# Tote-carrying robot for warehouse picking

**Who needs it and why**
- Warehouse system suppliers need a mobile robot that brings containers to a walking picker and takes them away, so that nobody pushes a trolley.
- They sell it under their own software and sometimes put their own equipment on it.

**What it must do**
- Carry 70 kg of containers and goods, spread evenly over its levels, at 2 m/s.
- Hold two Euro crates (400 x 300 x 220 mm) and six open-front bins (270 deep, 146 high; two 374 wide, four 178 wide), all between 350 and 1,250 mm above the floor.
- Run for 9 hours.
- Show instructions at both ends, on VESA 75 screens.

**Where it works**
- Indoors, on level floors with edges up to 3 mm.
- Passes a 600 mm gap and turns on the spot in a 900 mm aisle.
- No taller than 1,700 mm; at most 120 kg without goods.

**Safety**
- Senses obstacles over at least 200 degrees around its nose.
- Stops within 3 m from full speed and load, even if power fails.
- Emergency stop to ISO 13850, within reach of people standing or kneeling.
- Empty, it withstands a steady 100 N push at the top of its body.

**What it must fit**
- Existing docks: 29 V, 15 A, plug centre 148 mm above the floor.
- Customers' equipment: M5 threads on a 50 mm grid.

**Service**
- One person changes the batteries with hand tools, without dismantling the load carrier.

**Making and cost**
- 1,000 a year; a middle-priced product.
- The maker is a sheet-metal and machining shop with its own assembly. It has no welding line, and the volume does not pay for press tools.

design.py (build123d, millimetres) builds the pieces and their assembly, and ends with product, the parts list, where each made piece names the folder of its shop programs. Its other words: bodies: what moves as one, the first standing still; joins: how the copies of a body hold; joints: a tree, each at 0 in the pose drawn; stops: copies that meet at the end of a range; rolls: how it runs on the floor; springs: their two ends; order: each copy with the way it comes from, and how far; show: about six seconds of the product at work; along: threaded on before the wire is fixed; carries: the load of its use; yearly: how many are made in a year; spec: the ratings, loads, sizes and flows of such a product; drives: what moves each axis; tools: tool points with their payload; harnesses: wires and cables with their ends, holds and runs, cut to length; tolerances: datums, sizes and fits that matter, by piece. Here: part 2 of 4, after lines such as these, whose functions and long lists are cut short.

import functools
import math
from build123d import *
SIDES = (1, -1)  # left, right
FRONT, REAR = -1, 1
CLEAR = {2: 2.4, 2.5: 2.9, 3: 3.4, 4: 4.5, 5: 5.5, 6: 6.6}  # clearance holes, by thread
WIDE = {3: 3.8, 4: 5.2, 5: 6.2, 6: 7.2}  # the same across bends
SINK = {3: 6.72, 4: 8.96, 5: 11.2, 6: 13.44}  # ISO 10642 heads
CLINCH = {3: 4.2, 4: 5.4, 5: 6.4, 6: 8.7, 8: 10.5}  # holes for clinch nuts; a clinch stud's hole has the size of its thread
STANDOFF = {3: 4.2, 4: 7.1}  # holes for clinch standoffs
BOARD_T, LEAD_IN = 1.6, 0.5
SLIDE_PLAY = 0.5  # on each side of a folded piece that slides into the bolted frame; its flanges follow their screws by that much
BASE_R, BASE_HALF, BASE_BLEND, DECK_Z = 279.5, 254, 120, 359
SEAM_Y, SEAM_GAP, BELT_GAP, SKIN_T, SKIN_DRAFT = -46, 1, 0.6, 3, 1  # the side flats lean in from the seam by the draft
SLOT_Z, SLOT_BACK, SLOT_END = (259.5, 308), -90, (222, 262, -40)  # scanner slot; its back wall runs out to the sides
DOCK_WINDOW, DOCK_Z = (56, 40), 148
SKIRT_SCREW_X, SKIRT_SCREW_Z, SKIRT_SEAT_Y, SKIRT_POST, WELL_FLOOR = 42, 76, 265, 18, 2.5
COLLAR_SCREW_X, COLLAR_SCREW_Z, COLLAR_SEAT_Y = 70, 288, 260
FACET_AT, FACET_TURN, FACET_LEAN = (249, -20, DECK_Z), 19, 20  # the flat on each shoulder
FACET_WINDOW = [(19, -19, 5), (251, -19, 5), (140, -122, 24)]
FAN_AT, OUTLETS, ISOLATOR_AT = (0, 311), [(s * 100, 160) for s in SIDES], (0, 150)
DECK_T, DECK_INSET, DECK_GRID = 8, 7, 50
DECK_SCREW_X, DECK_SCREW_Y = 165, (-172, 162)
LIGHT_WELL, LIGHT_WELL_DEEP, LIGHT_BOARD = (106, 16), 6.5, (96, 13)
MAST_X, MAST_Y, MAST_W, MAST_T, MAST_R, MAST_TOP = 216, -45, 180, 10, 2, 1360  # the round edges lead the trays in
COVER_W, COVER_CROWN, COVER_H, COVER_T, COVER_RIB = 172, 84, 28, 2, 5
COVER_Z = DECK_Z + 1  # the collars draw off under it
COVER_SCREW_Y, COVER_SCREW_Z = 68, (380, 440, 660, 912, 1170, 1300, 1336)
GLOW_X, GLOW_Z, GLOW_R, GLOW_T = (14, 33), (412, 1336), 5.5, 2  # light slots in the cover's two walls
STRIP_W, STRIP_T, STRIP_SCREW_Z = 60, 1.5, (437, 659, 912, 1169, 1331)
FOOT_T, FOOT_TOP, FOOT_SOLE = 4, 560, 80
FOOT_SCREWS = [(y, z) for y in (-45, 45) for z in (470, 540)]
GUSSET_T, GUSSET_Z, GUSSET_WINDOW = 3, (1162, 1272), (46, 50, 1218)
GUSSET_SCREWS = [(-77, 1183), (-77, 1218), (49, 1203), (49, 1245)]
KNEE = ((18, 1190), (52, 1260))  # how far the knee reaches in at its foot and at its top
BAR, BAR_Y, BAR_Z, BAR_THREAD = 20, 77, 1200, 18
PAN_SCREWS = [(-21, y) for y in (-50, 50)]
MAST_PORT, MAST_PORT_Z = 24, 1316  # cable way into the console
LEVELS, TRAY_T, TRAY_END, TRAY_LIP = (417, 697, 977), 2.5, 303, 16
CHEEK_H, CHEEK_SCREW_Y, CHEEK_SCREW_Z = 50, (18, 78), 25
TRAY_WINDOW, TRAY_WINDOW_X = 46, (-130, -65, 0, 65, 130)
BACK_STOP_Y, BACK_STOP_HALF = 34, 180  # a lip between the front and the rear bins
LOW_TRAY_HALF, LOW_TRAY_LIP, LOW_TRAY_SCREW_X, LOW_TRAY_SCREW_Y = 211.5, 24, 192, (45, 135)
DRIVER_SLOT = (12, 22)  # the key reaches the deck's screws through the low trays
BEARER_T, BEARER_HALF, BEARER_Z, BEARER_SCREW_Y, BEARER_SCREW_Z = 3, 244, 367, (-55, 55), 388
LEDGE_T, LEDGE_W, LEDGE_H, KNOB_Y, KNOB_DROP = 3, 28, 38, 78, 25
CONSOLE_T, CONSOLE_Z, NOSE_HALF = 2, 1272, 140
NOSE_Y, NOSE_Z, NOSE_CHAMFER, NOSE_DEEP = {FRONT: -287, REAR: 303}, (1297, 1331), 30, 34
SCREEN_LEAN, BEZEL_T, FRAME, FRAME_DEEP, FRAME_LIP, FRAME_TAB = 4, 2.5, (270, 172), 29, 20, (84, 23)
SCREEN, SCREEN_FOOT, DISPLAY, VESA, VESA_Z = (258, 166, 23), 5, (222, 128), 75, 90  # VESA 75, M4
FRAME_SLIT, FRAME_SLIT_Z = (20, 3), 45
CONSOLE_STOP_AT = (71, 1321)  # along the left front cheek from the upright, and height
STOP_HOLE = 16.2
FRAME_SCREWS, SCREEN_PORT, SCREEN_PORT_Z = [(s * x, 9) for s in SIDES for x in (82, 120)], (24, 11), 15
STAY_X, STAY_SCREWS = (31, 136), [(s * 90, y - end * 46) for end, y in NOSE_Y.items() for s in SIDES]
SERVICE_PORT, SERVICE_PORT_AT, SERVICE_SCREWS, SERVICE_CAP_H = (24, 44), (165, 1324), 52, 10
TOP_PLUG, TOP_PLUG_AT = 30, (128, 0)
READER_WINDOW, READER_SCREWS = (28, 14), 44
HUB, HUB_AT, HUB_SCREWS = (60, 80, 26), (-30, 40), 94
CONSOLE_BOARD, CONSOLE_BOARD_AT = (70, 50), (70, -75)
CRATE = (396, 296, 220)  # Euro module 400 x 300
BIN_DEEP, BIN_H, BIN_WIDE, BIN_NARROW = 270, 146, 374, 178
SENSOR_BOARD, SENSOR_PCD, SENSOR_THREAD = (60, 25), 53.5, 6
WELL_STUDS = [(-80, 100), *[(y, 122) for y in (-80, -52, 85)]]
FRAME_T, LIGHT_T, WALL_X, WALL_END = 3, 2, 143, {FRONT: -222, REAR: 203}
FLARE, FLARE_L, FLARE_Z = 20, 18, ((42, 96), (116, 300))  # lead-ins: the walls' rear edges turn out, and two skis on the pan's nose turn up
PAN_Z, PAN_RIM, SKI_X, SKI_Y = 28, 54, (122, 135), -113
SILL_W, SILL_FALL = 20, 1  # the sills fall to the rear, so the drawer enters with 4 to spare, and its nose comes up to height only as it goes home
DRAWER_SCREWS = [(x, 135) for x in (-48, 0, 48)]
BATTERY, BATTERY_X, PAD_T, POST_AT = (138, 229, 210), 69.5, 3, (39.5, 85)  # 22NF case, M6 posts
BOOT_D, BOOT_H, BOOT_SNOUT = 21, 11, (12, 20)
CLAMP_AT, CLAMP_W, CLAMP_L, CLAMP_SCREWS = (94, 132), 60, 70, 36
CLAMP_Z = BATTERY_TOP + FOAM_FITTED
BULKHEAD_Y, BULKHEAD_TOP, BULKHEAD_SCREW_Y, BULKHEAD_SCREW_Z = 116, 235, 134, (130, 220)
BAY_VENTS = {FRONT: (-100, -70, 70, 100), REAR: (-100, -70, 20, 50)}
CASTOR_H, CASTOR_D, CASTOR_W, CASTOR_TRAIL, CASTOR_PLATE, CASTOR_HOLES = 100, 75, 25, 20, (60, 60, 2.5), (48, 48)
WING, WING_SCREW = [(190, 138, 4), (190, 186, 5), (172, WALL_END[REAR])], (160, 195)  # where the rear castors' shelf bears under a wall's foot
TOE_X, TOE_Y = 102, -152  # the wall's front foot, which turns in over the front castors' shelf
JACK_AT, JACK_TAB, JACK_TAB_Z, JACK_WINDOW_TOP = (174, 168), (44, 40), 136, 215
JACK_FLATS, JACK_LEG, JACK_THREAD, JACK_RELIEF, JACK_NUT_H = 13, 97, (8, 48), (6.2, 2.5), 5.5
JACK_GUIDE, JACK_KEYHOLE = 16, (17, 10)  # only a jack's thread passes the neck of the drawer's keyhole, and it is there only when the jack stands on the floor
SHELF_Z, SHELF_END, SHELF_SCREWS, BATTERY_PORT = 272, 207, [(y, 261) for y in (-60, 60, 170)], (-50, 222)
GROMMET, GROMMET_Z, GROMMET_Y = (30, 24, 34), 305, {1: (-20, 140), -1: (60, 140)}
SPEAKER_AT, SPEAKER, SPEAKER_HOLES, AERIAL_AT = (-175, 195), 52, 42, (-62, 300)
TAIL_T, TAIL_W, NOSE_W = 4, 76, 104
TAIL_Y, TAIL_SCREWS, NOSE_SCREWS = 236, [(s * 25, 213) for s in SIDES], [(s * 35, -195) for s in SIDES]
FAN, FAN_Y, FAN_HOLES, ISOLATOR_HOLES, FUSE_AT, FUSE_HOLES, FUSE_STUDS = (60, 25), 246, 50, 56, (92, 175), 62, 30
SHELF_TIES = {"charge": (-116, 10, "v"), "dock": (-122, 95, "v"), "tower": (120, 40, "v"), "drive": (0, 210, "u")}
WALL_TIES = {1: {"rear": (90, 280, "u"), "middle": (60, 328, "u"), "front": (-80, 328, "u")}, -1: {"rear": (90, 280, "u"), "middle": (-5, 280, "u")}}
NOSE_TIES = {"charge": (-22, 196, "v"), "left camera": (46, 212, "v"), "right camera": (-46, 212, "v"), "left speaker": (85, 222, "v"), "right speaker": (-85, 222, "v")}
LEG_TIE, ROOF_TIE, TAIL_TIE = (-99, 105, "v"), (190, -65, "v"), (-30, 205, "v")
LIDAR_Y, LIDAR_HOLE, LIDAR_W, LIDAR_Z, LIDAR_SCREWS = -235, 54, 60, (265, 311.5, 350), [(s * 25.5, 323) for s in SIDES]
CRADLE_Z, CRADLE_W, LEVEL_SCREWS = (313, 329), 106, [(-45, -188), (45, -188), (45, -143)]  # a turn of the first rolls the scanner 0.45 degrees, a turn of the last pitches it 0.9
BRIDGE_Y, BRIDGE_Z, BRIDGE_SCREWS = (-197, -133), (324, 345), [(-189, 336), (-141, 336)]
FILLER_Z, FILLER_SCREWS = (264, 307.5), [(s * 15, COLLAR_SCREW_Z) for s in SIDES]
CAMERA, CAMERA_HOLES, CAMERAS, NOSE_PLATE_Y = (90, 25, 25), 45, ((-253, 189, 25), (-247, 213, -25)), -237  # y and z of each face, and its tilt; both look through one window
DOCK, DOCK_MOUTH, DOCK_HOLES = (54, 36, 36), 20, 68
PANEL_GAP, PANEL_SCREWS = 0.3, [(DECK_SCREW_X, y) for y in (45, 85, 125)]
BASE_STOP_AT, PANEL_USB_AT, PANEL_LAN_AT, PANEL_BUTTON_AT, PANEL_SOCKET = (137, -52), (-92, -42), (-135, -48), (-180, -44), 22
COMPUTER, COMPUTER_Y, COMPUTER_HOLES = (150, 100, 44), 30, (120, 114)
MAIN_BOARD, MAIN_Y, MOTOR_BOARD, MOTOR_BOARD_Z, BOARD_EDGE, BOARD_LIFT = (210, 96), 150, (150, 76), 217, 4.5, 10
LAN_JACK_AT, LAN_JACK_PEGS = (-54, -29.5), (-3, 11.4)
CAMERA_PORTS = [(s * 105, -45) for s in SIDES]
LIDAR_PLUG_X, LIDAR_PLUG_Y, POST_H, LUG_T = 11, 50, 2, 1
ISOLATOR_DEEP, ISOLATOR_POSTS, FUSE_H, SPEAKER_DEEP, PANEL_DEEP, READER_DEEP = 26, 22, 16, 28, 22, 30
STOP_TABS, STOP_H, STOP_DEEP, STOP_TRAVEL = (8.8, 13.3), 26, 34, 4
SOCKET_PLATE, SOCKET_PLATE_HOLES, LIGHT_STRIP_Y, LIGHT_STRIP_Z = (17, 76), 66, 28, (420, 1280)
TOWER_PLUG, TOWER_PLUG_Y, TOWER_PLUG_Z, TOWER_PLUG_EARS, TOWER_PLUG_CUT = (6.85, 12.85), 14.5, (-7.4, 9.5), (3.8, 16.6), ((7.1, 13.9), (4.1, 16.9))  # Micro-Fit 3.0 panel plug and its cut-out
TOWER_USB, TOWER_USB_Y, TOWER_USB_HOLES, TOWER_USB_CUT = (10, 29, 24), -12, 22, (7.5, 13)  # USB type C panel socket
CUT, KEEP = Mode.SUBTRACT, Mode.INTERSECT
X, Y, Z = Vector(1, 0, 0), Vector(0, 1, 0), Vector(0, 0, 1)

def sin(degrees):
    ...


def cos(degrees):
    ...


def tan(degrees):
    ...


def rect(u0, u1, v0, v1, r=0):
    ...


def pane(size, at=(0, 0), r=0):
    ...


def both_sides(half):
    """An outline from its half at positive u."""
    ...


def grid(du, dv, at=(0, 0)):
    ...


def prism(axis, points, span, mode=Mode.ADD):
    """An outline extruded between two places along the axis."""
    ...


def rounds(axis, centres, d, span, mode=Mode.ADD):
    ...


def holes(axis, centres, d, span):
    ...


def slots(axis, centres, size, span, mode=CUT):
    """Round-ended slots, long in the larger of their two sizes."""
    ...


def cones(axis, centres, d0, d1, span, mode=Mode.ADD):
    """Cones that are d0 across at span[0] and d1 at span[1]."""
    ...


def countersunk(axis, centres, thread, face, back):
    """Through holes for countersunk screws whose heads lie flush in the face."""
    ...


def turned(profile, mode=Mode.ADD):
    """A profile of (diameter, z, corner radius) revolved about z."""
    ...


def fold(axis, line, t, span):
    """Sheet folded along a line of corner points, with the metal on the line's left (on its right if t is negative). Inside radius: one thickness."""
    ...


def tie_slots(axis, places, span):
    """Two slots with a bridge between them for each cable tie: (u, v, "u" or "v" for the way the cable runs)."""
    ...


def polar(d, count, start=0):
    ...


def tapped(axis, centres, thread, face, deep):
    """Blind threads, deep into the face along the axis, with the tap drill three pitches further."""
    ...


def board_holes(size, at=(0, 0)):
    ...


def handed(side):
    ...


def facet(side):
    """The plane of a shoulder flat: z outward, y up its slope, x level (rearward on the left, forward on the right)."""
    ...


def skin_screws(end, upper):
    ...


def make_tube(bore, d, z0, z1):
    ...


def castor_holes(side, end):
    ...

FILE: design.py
def make_battery_clamp():
    """Two screws draw it down on a tab of the rear bulkhead, and its foam on a battery."""
    with BuildPart() as clamp:
        prism("Z", rect(-CLAMP_W / 2, CLAMP_W / 2, -CLAMP_L, 10, 6), (0, FRAME_T))
        holes("Z", [(s * CLAMP_SCREWS / 2, 0) for s in SIDES], CLEAR[5], (0, FRAME_T))
    return clamp.part


def make_side_wall(side):
    """Its nose reaches forward over the scanner's slot and carries the deck from behind. The tab for the jack is lanced from the window that lets air to the motor board."""
    t, top, foot = FRAME_T, DECK_Z - DECK_T, CASTOR_H + FRAME_T
    web, throat, front, rear = (WALL_X, WALL_X + t), SLOT_BACK + 8, WALL_END[FRONT], WALL_END[REAR]
    sill = Plane((0, SKI_Y + 1, PAN_Z), X, (0, -cos(SILL_FALL), sin(SILL_FALL)))
    run, tab = [sill.origin.Y + s * BULKHEAD_Y for s in SIDES], [JACK_AT[1] - s * JACK_TAB[1] / 2 for s in SIDES]
    hem = [tuple(sill.from_local_coords((0, 12, w)))[1:] for w in run]
    with BuildPart() as wall:
        prism("X", [*hem, (hem[1][0], foot + 9, 5), (rear, foot + 9), (rear, top - 9, 5), (front, top - 9, 3), (front, SLOT_Z[1] + 5, 3),
                    (throat, SLOT_Z[1] + 5, 5), (throat, SLOT_Z[0] - 10, 5), (front, SLOT_Z[0] - 10, 10), (front, foot + 9), (hem[0][0], foot + 9, 5)], web)
        fold(sill, [(WALL_X, 12), (WALL_X, 0), (WALL_X - SILL_W, 0)], t, run)
        for y, span in zip((BULKHEAD_Y + t, rear + t), FLARE_Z):
            fold("Z", [(WALL_X, y - 10), (WALL_X, y), (WALL_X + FLARE_L * sin(FLARE), y + FLARE_L * cos(FLARE))], -t, span)
        fold("Y", [(WALL_X, top - 12), (WALL_X, top), (DECK_SCREW_X + 12, top)], -t, (DECK_SCREW_Y[0] - 12, DECK_SCREW_Y[1] + 10))
        holes("Z", [(DECK_SCREW_X, y) for y in DECK_SCREW_Y], CLINCH[6], (top - t, top))
        countersunk("Z", PANEL_SCREWS, 3, top, top - t)
        fold("Y", [(web[1], foot + 12), (web[1], foot), (TOE_X, foot)], -t, (front, TOE_Y))
        fold("Y", [(WALL_X, foot + 12), (WALL_X, foot), (WING_SCREW[0], foot)], t, (WING[0][1], rear))
        prism("Z", [(WING_SCREW[0], WING[0][1]), *WING, (WING_SCREW[0], rear)], (foot, foot + t))
        holes("Z", [*castor_holes(1, FRONT), WING_SCREW], WIDE[6], (foot, foot + t))
        holes("Z", [JACK_AT], JACK_GUIDE, (foot, foot + t))
        prism("X", rect(tab[0] - t, tab[1] + t, JACK_TAB_Z - 2 * t, JACK_WINDOW_TOP, t / 2), web, CUT)
        fold("Y", [(WALL_X, JACK_TAB_Z - 2 * t), (WALL_X, JACK_TAB_Z + t), (WALL_X + JACK_TAB[0], JACK_TAB_Z + t)], -t, tab)
        holes("Z", [JACK_AT], CLINCH[JACK_THREAD[0]], (JACK_TAB_Z, JACK_TAB_Z + t))
        holes("X", [(end * BULKHEAD_SCREW_Y, z) for end in (FRONT, REAR) for z in BULKHEAD_SCREW_Z], WIDE[6], web)
        holes("X", SHELF_SCREWS, WIDE[4], web)
        holes("X", BRIDGE_SCREWS, CLEAR[4], web)
        holes("X", WELL_STUDS, 6, web)
        holes("X", board_holes(MOTOR_BOARD, (0, MOTOR_BOARD_Z)), STANDOFF[3], web)
        holes("X", [(y, GROMMET_Z) for y in GROMMET_Y[side]], GROMMET[0], web)
        holes("X", [SPEAKER_AT], SPEAKER - 5, web)
        holes("X", grid(SPEAKER_HOLES, SPEAKER_HOLES, SPEAKER_AT), 3, web)
        holes("X", [AERIAL_AT], CLEAR[6], web)
        tie_slots("X", WALL_TIES[side].values(), web)
        handed(side)
    return wall.part


def make_left_side_wall():
    return make_side_wall(1)


def make_right_side_wall():
    return make_side_wall(-1)


def make_bulkhead(end):
    """The end wall of the battery bay, folded out into the shelf that two castors stand under."""
    t, shelf, half = FRAME_T, (CASTOR_H, CASTOR_H + FRAME_T), WALL_X - 9
    face, tab, side = end * BULKHEAD_Y, SKIRT_SCREW_X + 12, WALL_X - SLIDE_PLAY * (end == REAR)
    wing = WING if end == REAR else [(WALL_X, -WING[0][1], 4), (WALL_X, WALL_END[FRONT], 5)]
    with BuildPart() as bulkhead:
        fold("X", [(face, BULKHEAD_TOP), (face, CASTOR_H), (wing[0][1], CASTOR_H)], end * t, (-half, half))
        fold("Z", both_sides([(side, face + end * 28), (side, face)]), -end * t, (CASTOR_H + 16, BULKHEAD_TOP))
        prism("Z", both_sides([*wing, (tab, end * (SKIRT_SEAT_Y - 10))]), shelf)
        fold("X", [(end * (SKIRT_SEAT_Y - 12), shelf[1]), (end * SKIRT_SEAT_Y, shelf[1]), (end * SKIRT_SEAT_Y, SKIRT_SCREW_Z - 9)], -end * t, (-tab, tab))
        holes("Y", skin_screws(end, False), CLINCH[4], (end * SKIRT_SEAT_Y, end * (SKIRT_SEAT_Y - t)))
        holes("X", [(end * BULKHEAD_SCREW_Y, z) for z in BULKHEAD_SCREW_Z], CLINCH[6], (-WALL_X, WALL_X))
        holes("Z", castor_holes(1, end) + castor_holes(-1, end), WIDE[6], shelf)
        holes("Z", *((NOSE_SCREWS, CLINCH[6]) if end == FRONT else (TAIL_SCREWS, WIDE[6])), shelf)
        slots("Y", [(x, 170) for x in BAY_VENTS[end]], (14, 80), (face, face + end * t))  # vents the battery bay
        if end == REAR:
            holes("Y", [(FUSE_AT[0], FUSE_AT[1] + s * FUSE_HOLES / 2) for s in SIDES], 4, (face, face + t))
            tie_slots("Y", [TAIL_TIE], (face, face + t))
            holes("Z", DRAWER_SCREWS, WIDE[6], shelf)
            for s in SIDES:
                (x, y), neck, mouth = JACK_AT, JACK_KEYHOLE[1] / 2, WING[0][1]
                holes("Z", [(s * WING_SCREW[0], WING_SCREW[1])], CLINCH[6], shelf)
                holes("Z", [(s * x, y)], JACK_KEYHOLE[0], shelf)
                prism("Z", [(s * x + u, v) for u, v in both_sides([(neck, y), (neck, mouth + 8), (neck + 3, mouth)])], shelf, CUT)
            for x in (-CLAMP_AT[0], CLAMP_AT[0]):
                fold("X", [(face, BULKHEAD_TOP), (face, CLAMP_Z), (CLAMP_AT[1] + 10, CLAMP_Z)], -t, (x - CLAMP_W / 2, x + CLAMP_W / 2))
                holes("Z", [(x + s * CLAMP_SCREWS / 2, CLAMP_AT[1]) for s in SIDES], CLINCH[5], (CLAMP_Z - t, CLAMP_Z))
        else:
            tie_slots("Y", NOSE_TIES.values(), (face, face - t))
    return bulkhead.part


def make_front_bulkhead():
    return make_bulkhead(FRONT)


def make_rear_bulkhead():
    return make_bulkhead(REAR)


def make_electronics_shelf():
    t, front, back, side = LIGHT_T, SLOT_BACK + SKIN_T, COLLAR_SEAT_Y, WALL_X - SLIDE_PLAY
    floor, tab, rim = (SHELF_Z - t, SHELF_Z), COLLAR_SCREW_X + 12, FAN[0] / 2 + 4
    with BuildPart() as shelf:
        fold("Y", both_sides([(side, SHELF_Z - 18), (side, SHELF_Z)]), t, (front + 12, SHELF_END))
        fold("X", [(front, COLLAR_SCREW_Z + 8), (front, floor[0]), (FAN_Y - 5, floor[0])], t, (-tab, tab))
        for s in SIDES:
            fold("X", [(FAN_Y - 8, floor[0]), (back, floor[0]), (back, COLLAR_SCREW_Z + 8)], t, (s * (tab - 36), s * tab))
        fold("X", [(FAN_Y - 8, floor[0]), (FAN_Y, floor[0]), (FAN_Y, FAN_AT[1] + rim)], t, (-rim, rim))  # the fan blows over the main board and along the computer's fins
        holes("Y", [FAN_AT], FAN[0] - 3, (FAN_Y - t, FAN_Y))
        holes("Y", grid(FAN_HOLES, FAN_HOLES, FAN_AT), CLINCH[4], (FAN_Y - t, FAN_Y))
        holes("Y", skin_screws(FRONT, True), CLINCH[4], (front, back))
        holes("Y", FILLER_SCREWS, CLINCH[4], (front, front + t))
        holes("X", SHELF_SCREWS, CLINCH[4], (-WALL_X, WALL_X))
        holes("Z", [BATTERY_PORT, *CAMERA_PORTS], GROMMET[0], floor)
        holes("Z", grid(*COMPUTER_HOLES, (0, COMPUTER_Y)), CLINCH[4], floor)
        holes("Z", board_holes(MAIN_BOARD, (0, MAIN_Y)), STANDOFF[3], floor)
        tie_slots("Z", SHELF_TIES.values(), floor)
    return shelf.part


def make_scanner_bridge():
    """With cradle and scanner on it, it slides out forward under the deck."""
    t, side = FRAME_T, WALL_X - SLIDE_PLAY
    with BuildPart() as bridge:
        fold("Y", both_sides([(side, BRIDGE_Z[1]), (side, BRIDGE_Z[0])]), -t, BRIDGE_Y)
        prism("Z", pane((LIDAR_W - 10, 30), (0, BRIDGE_Y[0]), 4), BRIDGE_Z, CUT)  # the scanner's sockets pass here
        holes("X", BRIDGE_SCREWS, CLINCH[4], (-side, side))
        holes("Z", LEVEL_SCREWS, CLINCH[4], (BRIDGE_Z[0], BRIDGE_Z[0] + t))
    return bridge.part


def make_scanner_cradle():
    """It hangs from the bridge on three screws. With the collar off they level the running scanner from below, and a nut on each then clamps the cradle to its head."""
    t, face = LIGHT_T, LIDAR_Y + LIDAR_W / 2
    with BuildPart() as cradle:
        fold("X", [(face, CRADLE_Z[1]), (face, CRADLE_Z[0]), (BRIDGE_Y[1], CRADLE_Z[0])], t, (-CRADLE_W / 2, CRADLE_W / 2))
        holes("Y", LIDAR_SCREWS, CLEAR[3], (face, face + t))
        holes("Z", LEVEL_SCREWS, CLEAR[4], (CRADLE_Z[0], CRADLE_Z[0] + t))
    return cradle.part


def make_slot_filler():
    """It stays on the shelf, and closes the gap in the front collar that the scanner's head passes through."""
    t, back, half = LIGHT_T, SLOT_BACK + SKIN_T, LIDAR_HOLE / 2 - SLIDE_PLAY
    with BuildPart() as filler:
        fold("X", [(back, FILLER_Z[0]), (back, FILLER_Z[1]), (LIDAR_Y + half / 2, FILLER_Z[1])], t, (-half, half))
        holes("Z", [(0, LIDAR_Y)], LIDAR_HOLE, FILLER_Z)
        holes("Y", FILLER_SCREWS, WIDE[4], (back - t, back))
    return filler.part


def camera_plane(k):
    """The back of a depth camera, z along its view: the lower one looks up, the upper one down."""
    y, z, tilt = CAMERAS[k]
    return Plane((0, y, z), X, (0, -cos(tilt), sin(tilt))).offset(-CAMERA[2])


def make_nose_bracket():
    low, high = camera_plane(0), camera_plane(1)
    knee = low.origin + low.y_dir * ((NOSE_PLATE_Y - low.origin.Y) / low.y_dir.Y)
    apex = low.origin + low.y_dir * ((high.origin - low.origin).dot(high.z_dir) / low.y_dir.dot(high.z_dir))
    tip, foot = high.origin + high.y_dir * 12, CASTOR_H + FRAME_T
    with BuildPart() as bracket:
        fold("X", [(NOSE_SCREWS[0][1] + 16, foot), (NOSE_PLATE_Y, foot), *[(p.Y, p.Z) for p in (knee, apex, tip)]], -FRAME_T, (-NOSE_W / 2, NOSE_W / 2))
        for plane in (low, high):
            holes(plane, [(s * CAMERA_HOLES / 2, 0) for s in SIDES], CLEAR[3], (-FRAME_T, 0))
        holes("Y", [(s * DOCK_HOLES / 2, DOCK_Z) for s in SIDES], CLINCH[4], (NOSE_PLATE_Y, NOSE_PLATE_Y + FRAME_T))
        prism("Y", pane((34, 18), (0, DOCK_Z - 4), 3), (NOSE_PLATE_Y, NOSE_PLATE_Y + FRAME_T), CUT)
        holes("Z", NOSE_SCREWS, WIDE[6], (foot, foot + FRAME_T))
    return bracket.part


def make_tail_bracket():
    foot, web = CASTOR_H + FRAME_T, (TAIL_Y - TAIL_T, TAIL_Y)
    with BuildPart() as bracket:
        fold("X", [(TAIL_SCREWS[0][1] - 10, foot), (TAIL_Y, foot), (TAIL_Y, ISOLATOR_AT[1] + 38)], TAIL_T, (-TAIL_W / 2, TAIL_W / 2))
        holes("Y", [ISOLATOR_AT], 42, web)
        holes("Y", [(ISOLATOR_AT[0], ISOLATOR_AT[1] + s * ISOLATOR_HOLES / 2) for s in SIDES], 4, web)
        holes("Z", TAIL_SCREWS, CLINCH[6], (foot, foot + TAIL_T))
    return bracket.part


def panel_plane(side):
    return facet(side).offset(-SKIN_T - PANEL_GAP)


def make_shoulder_panel(side):
    """It hangs from the side wall's top flange and fills the collar's triangular window from behind."""
    t, plane, top = LIGHT_T, panel_plane(1), DECK_Z - DECK_T - FRAME_T
    ridge = plane.origin + plane.y_dir * ((top - plane.origin.Z) / plane.y_dir.Z)
    section, span = Plane(ridge, plane.x_dir.cross(Z), -plane.x_dir), (-55, -195)
    (u0, v0, _), (u1, _, _), (u2, v2, r) = FACET_WINDOW
    with BuildPart() as panel:
        prism(plane, [(u0 - 10, v0 + 4, 8), (u1 + 6, v0 + 4, 8), (u2, v2 - 5, r + 4)], (-t, 0))
        fold(section, [(12 * sin(FACET_LEAN), -12 * cos(FACET_LEAN)), (0, 0), (-12, 0)], t, span)
        a, b = (section.from_local_coords((-12, 0, w)) for w in span)
        prism("Z", [(a.X, a.Y), (b.X, b.Y), (WALL_X + 10, b.Y - 12, 4), (WALL_X + 10, a.Y, 4)], (top - t, top))
        holes("Z", PANEL_SCREWS, CLINCH[3], (top - t, top))
        handed(side)
        holes(panel_plane(side), [BASE_STOP_AT if side > 0 else PANEL_BUTTON_AT], STOP_HOLE, (-t, 0))
        if side < 0:
            holes(panel_plane(side), [PANEL_USB_AT, PANEL_LAN_AT], PANEL_SOCKET + 0.3, (-t, 0))
    return panel.part


def make_stop_panel():
    return make_shoulder_panel(1)


def make_service_panel():
    return make_shoulder_panel(-1)


# ---------------------------------------------------------------- circuit boards, bare

def make_board(size, pegs=()):
    with BuildPart() as board:
        prism("Z", pane(size, r=3), (0, BOARD_T))
        holes("Z", [*board_holes(size), *pegs], 3.2, (0, BOARD_T))
    return board.part


def make_main_board():
    return make_board(MAIN_BOARD, [(LAN_JACK_AT[0] + LAN_JACK_PEGS[0], LAN_JACK_AT[1] + s * LAN_JACK_PEGS[1] / 2) for s in SIDES])


def make_motor_board():
    return make_board(MOTOR_BOARD)


def make_console_board():
    return make_board(CONSOLE_BOARD)


def make_light_board():
    with BuildPart() as board:
        prism("Z", pane(LIGHT_BOARD, r=3), (0, BOARD_T))
    return board.part


def make_encoder_board():
    with BuildPart() as board:
        turned(rect(*SENSOR_BOARD[::-1], 0, BOARD_T))
        holes("Z", polar(SENSOR_PCD, 3, 30), 2.7, (0, BOARD_T))
    return board.part


# ---------------------------------------------------------------- uprights and trays

def mast_threads():
    """The tapped holes of an upright: (y, z) by thread."""
    return {4: [(s * COVER_SCREW_Y, z) for s in SIDES for z in COVER_SCREW_Z],
            5: [(s * y, level + CHEEK_SCREW_Z) for level in LEVELS[1:] for s in SIDES for y in CHEEK_SCREW_Y] + [(s * y, z) for s in SIDES for y, z in GUSSET_SCREWS],
            6: FOOT_SCREWS + [(y, BEARER_SCREW_Z) for y in BEARER_SCREW_Y] + [(s * KNOB_Y, level - KNOB_DROP) for level in LEVELS[1:] for s in SIDES]}


def make_upright():
    with BuildPart() as upright:
        prism("Z", rect(0, MAST_T, -MAST_W / 2, MAST_W / 2, MAST_R), (DECK_Z, MAST_TOP))
        for thread, places in mast_threads().items():
            holes("X", places, thread, (0, MAST_T))
        countersunk("X", [(s * BAR_Y, BAR_Z) for s in SIDES], 6, MAST_T, 0)
        holes("X", [(0, MAST_PORT_Z)], MAST_PORT, (0, MAST_T))
        cones("X", [(0, MAST_PORT_Z)], MAST_PORT + 2, MAST_PORT, (MAST_T, MAST_T - 1), CUT)
    return upright.part


def cover_section():
    """A hat, with a bed for the trim strip in its crown and a rib for its screws."""
    crown, half, bed = MAST_T + COVER_H, COVER_CROWN / 2, STRIP_W / 2 + 0.3
    side = [(crown - STRIP_T, bed), (crown, bed), (crown, half - 2.5), (crown - 0.7, half - 0.7), (crown - 2.5, half), (MAST_T + COVER_T, half), (MAST_T + COVER_T, COVER_W / 2),
            (MAST_T, COVER_W / 2), (MAST_T, half - COVER_T), (crown - STRIP_T - COVER_T, half - COVER_T), (crown - STRIP_T - COVER_T, 6), (crown - STRIP_T - COVER_RIB, 4)]
    return side + [(x, -y) for x, y in side[::-1]]


def make_upright_cover():
    with BuildPart() as cover:
        prism("Z", cover_section(), (COVER_Z, MAST_TOP))
        for s in SIDES:
            prism("Y", rect(*GLOW_X, *GLOW_Z, GLOW_R), (s * (COVER_CROWN / 2 - COVER_T), s * COVER_CROWN / 2), CUT)
        holes("X", mast_threads()[4], WIDE[4], (MAST_T, MAST_T + COVER_T))
        holes("X", [(0, z) for z in STRIP_SCREW_Z], 3, (MAST_T + COVER_H - STRIP_T - COVER_RIB, MAST_T + COVER_H))
    return cover.part


def make_trim_strip():
    span = (MAST_T + COVER_H - STRIP_T, MAST_T + COVER_H)
    with BuildPart() as strip:
        prism("X", rect(-STRIP_W / 2, STRIP_W / 2, COVER_Z + 0.5, MAST_TOP - 0.5, 1), span)
        holes("X", [(0, z) for z in STRIP_SCREW_Z], WIDE[3], span)
    return strip.part


def make_diffuser():
    with BuildPart() as diffuser:
        prism("Y", rect(GLOW_X[0] - 3.5, GLOW_X[1] + 1.2, GLOW_Z[0] - 12, GLOW_Z[1] + 12, 1), (-GLOW_T / 2, GLOW_T / 2))
    return diffuser.part


def sole_screws():
    """Where a foot meets the deck's grid, in the upright's frame; each has a twin hole for the grid's offset on the other side."""
    return [(k * DECK_GRID - MAST_X, j * DECK_GRID) for k in (3, 4) for j in (-1, 0, 1)]


def make_foot():
    half = MAST_W / 2 + FOOT_T
    with BuildPart() as foot:
        fold("Y", [(-FOOT_SOLE, DECK_Z), (0, DECK_Z), (0, FOOT_TOP)], FOOT_T, (-half + 8, half - 8))
        fold("Z", [(MAST_T + 5, -half), (0, -half), (0, half), (MAST_T + 5, half)], FOOT_T, (DECK_Z + 11, FOOT_TOP))  # wraps the upright's edges
        holes("Z", [(x, y + s * (MAST_Y + DECK_GRID)) for x, y in sole_screws() for s in SIDES], WIDE[5], (DECK_Z, DECK_Z + FOOT_T))
        holes("X", FOOT_SCREWS + [(y, BEARER_SCREW_Z) for y in BEARER_SCREW_Y], WIDE[6], (-FOOT_T, 0))
    return foot.part


def make_gusset(side):
    """Its rear edge turns in as a knee, against which the cross bar lies."""
    (w, h, z), ((short, low), (long, high)), t = GUSSET_WINDOW, KNEE, GUSSET_T
    front, knee = MAST_R - MAST_W / 2, BAR_Y - BAR / 2
    rear = knee - 2 * t - 1
    with BuildPart() as gusset:
        fold("Y", [(0, GUSSET_Z[0] + 20), (0, GUSSET_Z[1]), (-34, GUSSET_Z[1])], t, (front, rear))
        prism("X", [(front, GUSSET_Z[0], 8), (rear, GUSSET_Z[0], 8), (rear, GUSSET_Z[0] + 20), (front, GUSSET_Z[0] + 20)], (-t, 0))
        fold("Z", [(0, rear), (0, knee), (-short, knee)], t, (low, high))
        prism("Y", [(-short, low), (-long, high, 3), (-short, high)], (knee - t, knee))
        prism("X", pane((w, h), (0, z), 6), (-t, 0), CUT)
        holes("X", GUSSET_SCREWS, CLEAR[5], (-t, 0))
        holes("Z", PAN_SCREWS, CLINCH[4], (GUSSET_Z[1] - t, GUSSET_Z[1]))
        if side < 0:
            mirror(about=Plane.XZ, mode=Mode.REPLACE)
    return gusset.part


def make_left_gusset():
    return make_gusset(1)


def make_right_gusset():
    return make_gusset(-1)


def make_cross_bar():
    with BuildPart() as bar:
        Box(2 * MAST_X, BAR, BAR)
        for side in SIDES:
            tapped("X", [(0, 0)], 6, side * MAST_X, -side * BAR_THREAD)
    return bar.part


def make_tray_bearer():
    top = LEVELS[0] - TRAY_T
    with BuildPart() as bearer:
        fold("Y", [(-FOOT_T, top - 18), (-FOOT_T, top), (-36, top)], BEARER_T, (-BEARER_HALF, BEARER_HALF))
        prism("X", both_sides([(MAST_W / 2 + 20, BEARER_Z, 10), (BEARER_HALF, top - 18)]), (-FOOT_T - BEARER_T, -FOOT_T))
        holes("X", [(y, BEARER_SCREW_Z) for y in BEARER_SCREW_Y], WIDE[6], (-FOOT_T - BEARER_T, -FOOT_T))
        holes("Z", {(LOW_TRAY_SCREW_X - MAST_X, s * (e * y - MAST_Y)) for s in SIDES for e in SIDES for y in LOW_TRAY_SCREW_Y}, 3, (top - BEARER_T, top))
    return bearer.part


def make_tray_ledge():
    """The angle under each upper level; z = 0 is the tray's face."""
    with BuildPart() as ledge:
        fold("Y", [(0, -LEDGE_H), (0, -TRAY_T), (-LEDGE_W, -TRAY_T)], LEDGE_T, (-MAST_W / 2, MAST_W / 2))
        holes("X", [(s * KNOB_Y, -KNOB_DROP) for s in SIDES], WIDE[6], (-LEDGE_T, 0))
    return ledge.part

def make_low_tray():
    half, root = LOW_TRAY_HALF, 4 * TRAY_T
    with BuildPart() as tray:
        fold("Y", both_sides([(half, root), (half, -TRAY_T)]), -TRAY_T, (-TRAY_END + 7, -0.5))
        for side in SIDES:
            prism("X", [(-TRAY_END + 7, root), (-0.5, root), (-0.5, LOW_TRAY_LIP - TRAY_T), (-TRAY_END + 12, LOW_TRAY_LIP - TRAY_T, 10)], (side * half, side * (half - TRAY_T)))
        fold("X", [(-TRAY_END, TRAY_LIP - TRAY_T), (-TRAY_END, -TRAY_T), (-100, -TRAY_T)], TRAY_T, (-half + 7, half - 7))
        countersunk("Z", [(s * LOW_TRAY_SCREW_X, -y) for s in SIDES for y in LOW_TRAY_SCREW_Y], 3, 0, -TRAY_T)
        slots("Z", [(s * DECK_SCREW_X, (DECK_SCREW_Y[0] - DECK_SCREW_Y[1]) / 2) for s in SIDES], DRIVER_SLOT, (-TRAY_T, 0))
    return tray.part


def make_tray(end):
    """An upper tray, from the middle of the uprights toward -y; its cheeks rise toward the uprights. The front tray's back stop stands in a notch of the rear one."""
    length, notch, half = TRAY_END - end * MAST_Y, (BACK_STOP_Y + 1.5) * (end == REAR), MAST_X - SLIDE_PLAY
    with BuildPart() as tray:
        fold("Y", both_sides([(half, TRAY_LIP - TRAY_T), (half, -TRAY_T)]), -TRAY_T, (-length + 7, -0.5))
        fold("X", [(-length, TRAY_LIP - TRAY_T), (-length, -TRAY_T), (-100, -TRAY_T)], TRAY_T, (-half + 7, half - 7))
        for side in SIDES:
            span = (side * half, side * (half - TRAY_T))
            prism("X", [(-length + 30, TRAY_LIP - TRAY_T), (-0.5, TRAY_LIP - TRAY_T), (-0.5, CHEEK_H, 2), (-MAST_W / 2, CHEEK_H, 10)], span)
            holes("X", [(-y, CHEEK_SCREW_Z) for y in CHEEK_SCREW_Y], WIDE[5], span)
        for x in TRAY_WINDOW_X:
            prism("Z", rect(x - TRAY_WINDOW / 2, x + TRAY_WINDOW / 2, -length + 24, -40 - notch, 8), (-TRAY_T, 0), CUT)
        if end == FRONT:
            fold("X", [(-10, -TRAY_T), (BACK_STOP_Y, -TRAY_T), (BACK_STOP_Y, TRAY_LIP - TRAY_T)], TRAY_T, (-BACK_STOP_HALF, BACK_STOP_HALF))
        else:
            prism("Z", pane((2 * BACK_STOP_HALF + 6, 2 * notch), r=3), (-TRAY_T, 0), CUT)
    return tray.part


def make_front_tray():
    return make_tray(FRONT)


def make_rear_tray():
    return make_tray(REAR)


# ---------------------------------------------------------------- console

def cheek(side, end):
    """The outer face of one slanted side of the console: origin at the upright's edge on the floor, y up, z outward; and the sign of x toward the nose."""
    start = Vector(side * MAST_X, MAST_Y + end * (MAST_W / 2 + 2))
    along = (Vector(side * (NOSE_HALF + CONSOLE_T + 0.7), NOSE_Y[end]) - start).normalized()
    way = side * end
    return Plane(start, along * way, (along * way).cross(Z)), way


def cheek_run(side, end, y):
    """How far along a cheek a given y lies."""
    plane, way = cheek(side, end)
    return (y - plane.origin.Y) / (plane.x_dir.Y * way)


def cheek_section(side, end):
    """A plane square to a cheek: x outward, y up, z = -x of the cheek."""
    plane = cheek(side, end)[0]
    return Plane(plane.origin, plane.z_dir, -plane.x_dir)


def cheek_screws(side, end):
    way, far = cheek(side, end)[1], cheek_run(side, end, NOSE_Y[end] - end * NOSE_DEEP)
    return [(way * run, CONSOLE_Z + 14) for run in (44, far - 9)]


def screen_plane(end):
    """The back of a screen frame: origin at its foot, y up, z toward the viewer."""
    return Plane((0, NOSE_Y[end] - end * NOSE_DEEP, NOSE_Z[1] + 0.5), (-end, 0, 0), (0, end * cos(SCREEN_LEAN), sin(SCREEN_LEAN)))


def make_console_top():
    top, floor = MAST_TOP + CONSOLE_T, CONSOLE_Z + CONSOLE_T
    with BuildPart() as lid:
        prism("Z", pane((2 * (MAST_X + MAST_T + COVER_T), MAST_W - 4), (0, MAST_Y), 2), (MAST_TOP, top))  # caps the uprights
        prism("Z", pane((2 * (MAST_X + MAST_T + COVER_H), COVER_CROWN), (0, MAST_Y), 3), (MAST_TOP, top))
        for end in (FRONT, REAR):
            back = screen_plane(end)
            brow = back.origin.Y - end * (top - back.origin.Z) * tan(SCREEN_LEAN)
            plane, way = cheek(1, end)
            bent = cheek_run(1, end, brow - end * 5)
            edge = [plane.from_local_coords((way * run, 0, -2 * CONSOLE_T)) for run in (-4, bent)]
            prism("Z", both_sides([(p.X, p.Y) for p in edge]), (MAST_TOP, top))
            fold("X", [(back.origin.Y, back.origin.Z), (brow, top), (brow - end * 30, top)], end * CONSOLE_T, (2 - edge[1].X, edge[1].X - 2))
            heel = back.origin.Y + end * (back.origin.Z - floor) * tan(SCREEN_LEAN)
            for side in SIDES:  # stays lead a push on the screen down into the pan
                fold("X", [(heel - end * 26, floor), (heel, floor), (back.origin.Y, back.origin.Z)], end * CONSOLE_T, [side * x for x in STAY_X])
            holes(back, FRAME_SCREWS, WIDE[4], (-CONSOLE_T - 1, 1))
            slots(back, [(0, SCREEN_PORT_Z)], SCREEN_PORT, (-CONSOLE_T - 1, 1))
            for side in SIDES:
                plane, way = cheek(side, end)
                tip, chin = (cheek_run(side, end, NOSE_Y[end] - end * d) for d in (0, NOSE_CHAMFER))
                fold(cheek_section(side, end), [(0, top - 12), (0, top), (-8, top)], CONSOLE_T, (0, -way * bent))
                face = [(0, top - 12), (0, CONSOLE_Z, 1), (chin, CONSOLE_Z, 3), (tip, NOSE_Z[0], 3), (tip, NOSE_Z[1], 3), (bent + 5, NOSE_Z[1], 1), (bent + 5, top - 5), (bent, top - 5), (bent, top - 12)]
                prism(plane, [(way * p[0], *p[1:]) for p in face], (-CONSOLE_T, 0))
                holes(plane, cheek_screws(side, end), WIDE[4], (-CONSOLE_T, 0))
        holes(cheek(1, FRONT)[0], [(-CONSOLE_STOP_AT[0], CONSOLE_STOP_AT[1])], STOP_HOLE, (-CONSOLE_T, 0))
        prism(cheek(1, REAR)[0], pane(SERVICE_PORT, SERVICE_PORT_AT, 1), (-CONSOLE_T, 0), CUT)
        holes(cheek(1, REAR)[0], [(SERVICE_PORT_AT[0], SERVICE_PORT_AT[1] + s * SERVICE_SCREWS / 2) for s in SIDES], CLEAR[3], (-CONSOLE_T, 0))
        holes("Z", STAY_SCREWS, CLINCH[4], (floor, floor + CONSOLE_T))
        holes("Z", [TOP_PLUG_AT], TOP_PLUG, (MAST_TOP, top))
    return lid.part


def chin_plane(end):
    """The outside of the chamfer under a nose; the bar code reader looks through the front one."""
    low, high = Vector(0, NOSE_Y[end] - end * NOSE_CHAMFER, CONSOLE_Z), Vector(0, NOSE_Y[end], NOSE_Z[0])
    return Plane((low + high) / 2, -end * X, (-end * X).cross(high - low))


def make_console_pan():
    floor = (CONSOLE_Z, CONSOLE_Z + CONSOLE_T)
    with BuildPart() as pan:
        prism("Z", pane((2 * MAST_X - 6, MAST_W), (0, MAST_Y), 2), floor)
        for end in (FRONT, REAR):
            y = NOSE_Y[end]
            plane, way = cheek(1, end)
            far = cheek_run(1, end, y - end * (NOSE_DEEP + 4))
            edge = [plane.from_local_coords((way * run, 0, -3 * CONSOLE_T)) for run in (-2, far)]
            prism("Z", both_sides([(p.X, p.Y) for p in edge]), floor)
            fold("X", [(y - end * 70, CONSOLE_Z), (y - end * NOSE_CHAMFER, CONSOLE_Z), (y, NOSE_Z[0]), (y, NOSE_Z[1]), (y - end * (NOSE_DEEP - 4), NOSE_Z[1])], end * CONSOLE_T, (-NOSE_HALF, NOSE_HALF))
            spread = abs(plane.x_dir.X / plane.x_dir.Y)  # ledge and chamfer widen with the cheeks
            prism("Z", both_sides([(NOSE_HALF + back * spread, y - end * back) for back in (5, NOSE_DEEP - 4)]), (NOSE_Z[1] - CONSOLE_T, NOSE_Z[1]))
            chin = chin_plane(end)
            prism(chin, both_sides([(NOSE_HALF + (NOSE_CHAMFER / 2 - v * abs(chin.y_dir.Y)) * spread, v) for v in (-17, 17)]), (-CONSOLE_T, 0))
            for side in SIDES:
                plane, way = cheek(side, end)
                fold(cheek_section(side, end), [(-10, CONSOLE_Z), (-CONSOLE_T, CONSOLE_Z), (-CONSOLE_T, CONSOLE_Z + 21)], CONSOLE_T, (-way * 30, -way * far))
                holes(plane, cheek_screws(side, end), CLINCH[4], (-2 * CONSOLE_T, -CONSOLE_T))
        holes("Z", [(side * (MAST_X + x), MAST_Y + y) for side in SIDES for x, y in PAN_SCREWS] + STAY_SCREWS, WIDE[4], floor)
        holes("Z", [(HUB_AT[0], HUB_AT[1] + s * HUB_SCREWS / 2) for s in SIDES], 4, floor)
        holes("Z", board_holes(CONSOLE_BOARD, CONSOLE_BOARD_AT), STANDOFF[3], floor)
        prism(chin_plane(FRONT), pane(READER_WINDOW, r=2), (-CONSOLE_T, 0), CUT)
        holes(chin_plane(FRONT), [(s * READER_SCREWS / 2, -3) for s in SIDES], CLEAR[3], (-CONSOLE_T, 0))
    return pan.part


def make_screen_frame():
    (w, h), t = FRAME, BEZEL_T
    with BuildPart() as frame:
        fold("Y", both_sides([(w / 2 - FRAME_LIP, FRAME_DEEP), (w / 2, FRAME_DEEP), (w / 2, 0)]), -t, (0, h))
        for side in SIDES:  # reliefs beside the tab
            slots("Z", [(side * (FRAME_TAB[0] / 2 + 1.5), 0)], (3, 16), (0, t))
        prism("Z", rect(-FRAME_TAB[0] / 2, FRAME_TAB[0] / 2, 0, 6), (0, t), CUT)
        fold("X", [(10, 0), (0, 0), (0, FRAME_DEEP), (FRAME_TAB[1], FRAME_DEEP)], -t, (-FRAME_TAB[0] / 2, FRAME_TAB[0] / 2))
        holes("Z", grid(VESA, VESA, (0, VESA_Z)), CLEAR[4], (0, t))
        holes("Z", FRAME_SCREWS, CLINCH[4], (0, t))
        slots("Z", [(0, SCREEN_PORT_Z)], SCREEN_PORT, (0, t))
        slots("Z", [(0, FRAME_SLIT_Z)], FRAME_SLIT, (0, t))
    return frame.part


# ---------------------------------------------------------------- containers, bought from stock

def make_crate():
    (w, d, h), rib, wall = CRATE, 3, 2
    with BuildPart() as crate:
        prism("Z", pane((w - 22, d - 22), r=5), (0, h))
        for z in (4, 93, h - 30, h - rib):
            prism("Z", pane((w, d), r=10), (z, z + rib))
        for x, z in [(s * x, 4) for s in SIDES for x in (116, 184)] + [(s * x, h - 30) for s in SIDES for x in (23, 70, 160)]:
            prism("Z", pane((rib, d - 1), (x, 0)), (z, h))
        for y, z in [(s * 100, 4) for s in SIDES] + [(s * 134, h - 30) for s in SIDES]:
            prism("Z", pane((w - 1, rib), (0, y)), (z, h))
        prism("Z", pane((w - 22 - 2 * wall, d - 22 - 2 * wall), r=3), (2.5, h), CUT)
        prism("Y", [(-49, h - 64, 9), (49, h - 64, 9), (49, h - 40, 3), (-49, h - 40, 3)], (-d, d), CUT)  # hand holes
    return crate.part


def make_bin(width, labels):
    """An open-front bin with its back at y = 0."""
    half, wall, foot, lip = width / 2, 2, 42 - BIN_DEEP, (38, 88)
    side = [(0, 0), (foot, 0), (foot, lip[0]), (-BIN_DEEP, lip[0], 3), (-BIN_DEEP, lip[1], 3), (26 - BIN_DEEP, BIN_H, 3), (0, BIN_H)]
    with BuildPart() as tub:
        prism("X", side, (-half, half))
        prism("Z", [(-half, 0), (-half, -BIN_DEEP, 8), (half, -BIN_DEEP, 8), (half, 0)], (0, BIN_H), KEEP)
        for s in SIDES:  # the walls lie in from rim and posts, with arched flutes
            prism("X", rect(foot + 8, -8, -1, BIN_H - 9), (s * (half - 6), s * half), CUT)
            prism("X", [(foot - 3, lip[0] - 1), (10 - BIN_DEEP, lip[0] - 1), (10 - BIN_DEEP, lip[1] - 3), (32 - BIN_DEEP, BIN_H - 9), (foot - 3, BIN_H - 9)], (s * (half - 6), s * half), CUT)
            slots("X", [(y, 30) for y in (-190, -143, -96, -49)], (34, 124), (s * (half - 7.2), s * half))
        prism("X", [(-wall, wall), (foot + wall, wall), (foot + wall, lip[0] + wall), (4 - BIN_DEEP, lip[0] + wall), (4 - BIN_DEEP, lip[1] - 3), (9 - BIN_DEEP, lip[1] - 3), (9 - BIN_DEEP, lip[1]),
                    (-BIN_DEEP - 1, lip[1]), (-BIN_DEEP - 1, BIN_H + 1), (-wall, BIN_H + 1)], (-half + 8.5, half - 8.5), CUT)
        for x, w in labels:  # label holders
            prism("Y", pane((w, 30), (x, 61), 2), (-BIN_DEEP, 2 - BIN_DEEP), CUT)
        prism("Y", both_sides([(half - 42, BIN_H - 40), (half - 42, BIN_H), (half - 48, BIN_H + 11)]), (-wall - 2, 0))  # hanging lip
        for x in (-half / 2, half / 2) if width < 200 else (-half + 45, -45, 45, half - 45):
            prism("Y", rect(x - 1.5, x + 1.5, BIN_H - 55, BIN_H - 15), (-wall - 6, -wall))
    return tub.part


def make_wide_bin():
    return make_bin(BIN_WIDE, [(-115, 96), (0, 96), (115, 96)])


def make_narrow_bin():
    return make_bin(BIN_NARROW, [(0, 76)])


# ---------------------------------------------------------------- bought units, each with its seating face on z = 0

def make_battery():
    w, d, h = BATTERY
    with BuildPart() as battery:
        prism("Z", pane((w - 3, d - 3), r=6), (0, h - 24))
        prism("Z", pane((w, d), r=6), (h - 24, h))
        rounds("Z", [(-POST_AT[0], s * POST_AT[1]) for s in SIDES], 16, (h, h + POST_H))
        holes("Z", [(-POST_AT[0], s * POST_AT[1]) for s in SIDES], 6, (h + POST_H - 12, h + POST_H))
    return battery.part


def make_terminal_boot():
    """It grips the head of the terminal screw, and covers post and lug; its snout points along y."""
    (wide, long), head = BOOT_SNOUT, POST_H + LUG_T
    with BuildPart() as boot:
        turned([(0, 0), (BOOT_D, 0), (BOOT_D - 1, BOOT_H, 3), (0, BOOT_H)])
        prism("Y", both_sides([(wide / 2, 0), (wide / 2, BOOT_H - 1, 3)]), (0, long))
        holes("Z", [(0, 0)], BOOT_D - 4, (0, head + 1))
        prism("Z", polar(10 / cos(30), 6), (0, head + 4), CUT)
        prism("Y", both_sides([(wide / 2 - 1.5, 0), (wide / 2 - 1.5, BOOT_H - 2.5, 2)]), (7, long), CUT)
    return boot.part


def make_computer():
    w, d, h = COMPUTER
    with BuildPart() as computer:
        prism("Z", pane((w, d), r=3), (0, h))
        prism("Z", pane((w - 14, d + 26), r=3), (0, 2))
        holes("Z", grid(*COMPUTER_HOLES), CLEAR[4], (0, 2))
        with Locations((0, 0, h)):
            with GridLocations(10, 0, 14, 1):  # cooling fins
                Box(5, d, 12, mode=CUT)
    return computer.part


def make_scanner():
    """In the robot's frame about its own axis: it hangs head down."""
    tip, neck, top = LIDAR_Z
    with BuildPart() as scanner:
        prism("Z", pane((LIDAR_W, LIDAR_W), r=2), (neck, top))
        turned([(0, tip), (39, tip, 4), (46, neck - 8), (50, neck - 8), (50, neck), (0, neck)])
        prism("Y", rect(-21, 21, top - 20, top, 2), (0, LIDAR_W / 2 + 14))
        rounds("Y", [(s * LIDAR_PLUG_X, top - 10) for s in SIDES], 12, (0, LIDAR_PLUG_Y))
        holes("Y", LIDAR_SCREWS, 3, (LIDAR_W / 2 - 5, LIDAR_W / 2))
    return scanner.part


def make_depth_camera():
    w, h, deep = CAMERA
    with BuildPart() as camera:
        prism("Z", pane((w, h), r=11), (0, deep))
        slots("Z", [(0, 0)], (w - 4, h - 4), (deep - 1.5, deep))
        holes("Z", [(s * CAMERA_HOLES / 2, 0) for s in SIDES], 3, (0, 5))
    return camera.part


def make_camera_glass():
    w, h, deep = CAMERA
    with BuildPart() as glass:
        slots("Z", [(0, 0)], (w - 4, h - 4), (deep - 1.5, deep), Mode.ADD)
        holes("Z", [(x, 0) for x in (-25, 8, 21, 33)], 8, (deep - 0.5, deep))
    return glass.part


def make_charging_socket():
    w, h, deep = DOCK
    with BuildPart() as socket:
        prism("Z", pane((w, h), r=3), (0, deep))
        prism("Z", pane((DOCK_HOLES + 12, 16), r=3), (0, 4))
        prism("Z", pane((30, 14), (0, -4), 2), (-10, 0))
        prism("Z", pane((w - 6, h - 6), r=2), (deep - DOCK_MOUTH, deep), CUT)
        rounds("Z", [(x, y) for x in (-12, -4, 4, 12) for y in (-2, 6)], 3.5, (deep - DOCK_MOUTH, deep - 8))
        holes("Z", [(s * DOCK_HOLES / 2, 0) for s in SIDES], WIDE[4], (0, 4))
    return socket.part


def make_fan():
    size, deep = FAN
    with BuildPart() as fan:
        prism("Z", pane((size, size), r=4), (0, deep))
        holes("Z", [(0, 0)], size - 3, (0, deep))
        rounds("Z", [(0, 0)], 26, (0, deep - 1))
        with Locations((0, 0, deep / 2)):
            with PolarLocations(20, 7):
                Box(17, 1.2, 20, rotation=(35, 0, 0))
        for strut in ((size, 3), (3, size)):
            prism("Z", pane(strut), (0, 2))
        holes("Z", grid(FAN_HOLES, FAN_HOLES), CLEAR[4], (0, deep))
    return fan.part


def make_isolator():
    with BuildPart() as isolator:
        prism("Z", pane((46, ISOLATOR_HOLES + 12), r=8), (0, 4))
        rounds("Z", [(0, 0)], 40, (-ISOLATOR_DEEP, 24))
        prism("Z", pane((10, 38), r=3), (24, 35))
        holes("Z", [(s * ISOLATOR_POSTS / 2, 0) for s in SIDES], 5, (-ISOLATOR_DEEP, 10 - ISOLATOR_DEEP))
        holes("Z", [(0, s * ISOLATOR_HOLES / 2) for s in SIDES], CLEAR[4], (0, 4))
    return isolator.part


def make_fuse_holder():
    with BuildPart() as holder:
        prism("Z", pane((22, FUSE_HOLES + 12), r=4), (0, 4))
        prism("Z", pane((22, FUSE_STUDS + 16), r=2), (0, FUSE_H))
        prism("Z", pane((12, 14), r=1), (0, FUSE_H + 6))
        holes("Z", [(0, s * FUSE_STUDS / 2) for s in SIDES], 5, (FUSE_H - 10, FUSE_H))
        holes("Z", [(0, s * FUSE_HOLES / 2) for s in SIDES], CLEAR[4], (0, 4))
    return holder.part


def make_speaker():
    with BuildPart() as speaker:
        prism("Z", pane((SPEAKER, SPEAKER), r=5), (0, 2))
        turned([(0, 0), (SPEAKER - 7, 0), (30, -14), (34, -14), (34, -SPEAKER_DEEP), (0, -SPEAKER_DEEP)])
        turned([(0, 2), (SPEAKER - 10, 2), (14, -7), (0, -4)], CUT)
        holes("Z", grid(SPEAKER_HOLES, SPEAKER_HOLES), CLEAR[3], (0, 2))
    return speaker.part


def make_aerial():
    with BuildPart() as aerial:
        turned([(0, -11), (6, -11), (6, 0), (11, 0), (9, 45, 3), (0, 45)])
    return aerial.part


def make_grommet(t):
    hole, bore, d = GROMMET
    with BuildPart() as grommet:
        turned([(bore, -2, 1), (d, -2, 1), (d, 0), (hole, 0), (hole, t), (d, t), (d, t + 2, 1), (bore, t + 2, 1)])
    return grommet.part


def make_blind_grommet():
    with BuildPart() as grommet:
        turned([(0, -1.5), (TOP_PLUG + 3, -1.5), (TOP_PLUG + 3, 0), (TOP_PLUG, 0), (TOP_PLUG, CONSOLE_T), (TOP_PLUG + 6, CONSOLE_T), (TOP_PLUG + 4, CONSOLE_T + 1.5), (0, CONSOLE_T + 1.5)])
    return grommet.part


def make_stop_body():
    with BuildPart() as body:
        turned([(0, -9.5), (16, -9.5), (16, 0), (28, 0), (26, 10, 1), (13.4, 10), (13.4, 4), (0, 4)])
    return body.part


def make_stop_head():
    with BuildPart() as head:
        turned([(0, 8.2), (13.1, 8.2), (13.1, 14.5), (30, 14.5, 1.5), (29, STOP_H, 5), (0, STOP_H)])
    return head.part


def make_stop_contacts():
    with BuildPart() as contacts:
        prism("Z", pane((20, 20), r=2), (-28, -9.5))
        for at in grid(*STOP_TABS):
            prism("Z", pane((2.8, 0.5), at), (-STOP_DEEP, -28))
    return contacts.part


def make_panel_nut(d):
    return make_tube(d, d + 5, -LIGHT_T - 4, -LIGHT_T)


def make_power_button():
    with BuildPart() as button:
        turned([(0, -PANEL_DEEP), (16, -PANEL_DEEP), (16, 0), (18.5, 0), (17, 2), (13, 2), (13, 1.2), (11, 1.2), (11, 2), (0, 2)])
    return button.part


def make_panel_socket(mouth):
    with BuildPart() as socket:
        turned([(0, -PANEL_DEEP), (PANEL_SOCKET, -PANEL_DEEP), (PANEL_SOCKET, 0), (PANEL_SOCKET + 5, 0), (PANEL_SOCKET + 4, 2), (0, 2)])
        prism("Z", pane(mouth), (-10, 2), CUT)
    return socket.part


def make_tower_plug():
    """Its two ears snap through the plate from below."""
    wide, long = TOWER_PLUG_EARS
    with BuildPart() as plug:
        prism("Z", pane(TOWER_PLUG), TOWER_PLUG_Z)
        prism("X", both_sides([(long / 2 + 1.2, -1.5), (long / 2 + 1.2, 0), (long / 2, 0), (long / 2, LIGHT_T + 0.1), (long / 2 + 0.65, LIGHT_T + 0.1), (long / 2 - 0.3, TOWER_PLUG_Z[1])]), (-wide / 2, wide / 2))
        for s in SIDES:
            prism("X", rect(s * TOWER_PLUG[1] / 2, s * (long / 2 - 0.9), -1.5, TOWER_PLUG_Z[1] - 1.5), (-wide / 2, wide / 2), CUT)
    return plug.part


def make_tower_usb_socket():
    w, d, h = TOWER_USB
    with BuildPart() as socket:
        slots("Z", [(0, 0)], (w, d), (-DECK_T, 0), Mode.ADD)
        prism("Z", pane((w, d / 2), r=2), (-h, 0))
        slots("Z", [(0, 0)], (2.6, 8.4), (-6.5, 0))
        holes("Z", [(0, s * TOWER_USB_HOLES / 2) for s in SIDES], 3, (-6, 0))
    return socket.part


def make_light_strip():
    with BuildPart() as strip:
        prism("X", rect(-5, 5, *LIGHT_STRIP_Z), (0, 3))
    return strip.part


def make_screen():
    w, h, deep = SCREEN
    with BuildPart() as screen:
        prism("Z", rect(-w / 2, w / 2, SCREEN_FOOT, SCREEN_FOOT + h, 4), (4, deep))
        prism("Z", rect(-VESA, VESA, SCREEN_FOOT, h - 10, 4), (0, 4))
        prism("Z", pane([size + 2.4 for size in DISPLAY], (0, VESA_Z)), (deep - 1, deep), CUT)
        holes("Z", [(0, SCREEN_FOOT + h - 8)], 5, (deep - 0.6, deep))  # light sensor
        holes("Z", grid(VESA, VESA, (0, VESA_Z)), 4, (0, 8))
    return screen.part


def make_screen_glass():
    with BuildPart() as glass:
        prism("Z", pane(DISPLAY, (0, VESA_Z)), (SCREEN[2] - 1, SCREEN[2]))
    return glass.part


def make_usb_hub():
    with BuildPart() as hub:
        prism("Z", pane(HUB[:2], r=3), (0, HUB[2]))
        prism("Z", pane((14, HUB_SCREWS + 10), r=3), (0, 2))
        holes("Z", [(0, s * HUB_SCREWS / 2) for s in SIDES], CLEAR[4], (0, 2))
    return hub.part


def make_code_reader():
    with BuildPart() as reader:
        prism("Z", pane((READER_SCREWS + 10, 20), r=2), (-READER_DEEP, 0))
        holes("Z", [(s * READER_SCREWS / 2, -3) for s in SIDES], 3, (-5, 0))
    return reader.part


def make_console_socket():
    w, h = SERVICE_PORT
    with BuildPart() as socket:
        prism("Z", pane((w - 0.6, h - 0.6), r=1), (-PANEL_DEEP, CONSOLE_T))
        prism("Z", pane((w - 0.6, SERVICE_SCREWS + 8), r=2), (-5, 0))
        prism("Z", pane((5.5, 12.5)), (-8, CONSOLE_T), CUT)
        holes("Z", [(0, s * SERVICE_SCREWS / 2) for s in SIDES], 3, (-5, 0))
    return socket.part


def make_console_socket_cap():
    with BuildPart() as cap:
        prism("Z", pane(SERVICE_PORT, r=3), (CONSOLE_T, CONSOLE_T + SERVICE_CAP_H))
        fillet(cap.edges().group_by(Axis.Z)[-1], 2)
        prism("Z", pane((5.5, 12.5)), (-5, CONSOLE_T))
    return cap.part


def thread_of(standard):
    """Thread and length of a screw, from its standard name."""
    d, length = (float(v) for v in standard.split(" M")[1].split("x"))
    return d, length


@functools.cache
def make_screw(standard):
    d, length = thread_of(standard)
    shank = [(0, -length), (0.77 * d, -length), (d, 0.12 * d - length)]
    with BuildPart() as screw:
        if standard.startswith("ISO7380"):
            head, top = {3: 5.7, 4: 7.6, 5: 9.5, 6: 10.5}[d], 0.55 * d
            turned([*shank, (d, 0), (head, 0), (head, 0.15 * top), (0.8 * head, 0.65 * top), (0.45 * head, top), (0, top)])
        elif standard.startswith("ISO4762"):
            head, top = {2.5: 4.5, 3: 5.5, 4: 7, 5: 8.5, 6: 10}[d], d
            turned([*shank, (d, 0), (head, 0), (head, 0.9 * top), (0.9 * head, top), (0, top)])
        elif standard.startswith("ISO4017"):
            turned([*shank, (d, 0), (0, 0)])
            prism("Z", polar(10 / cos(30), 6), (0, 4))
            return screw.part
        elif standard.startswith("ISO10642"):
            top = 0
            turned([*shank, (d, (d - SINK[d]) / 2), (SINK[d], 0), (0, 0)])
        else:  # set screw
            top = 0
            turned([*shank, (d, 0), (0, 0)])
        prism("Z", polar(0.7 * d, 6), (top - 0.4 * d, top), CUT)
    return screw.part


def make_nut(d, flats, high, collar=0):
    with BuildPart() as nut:
        prism("Z", polar(flats / cos(30), 6), (0, high))
        rounds("Z", [(0, 0)], flats - 1, (0, high + collar))
        holes("Z", [(0, 0)], d, (0, high + collar))
    return nut.part


def make_lock_nut(d):
    return make_nut(d, *{4: (7, 3.2), 6: (10, 5.2)}[d], 1.8)
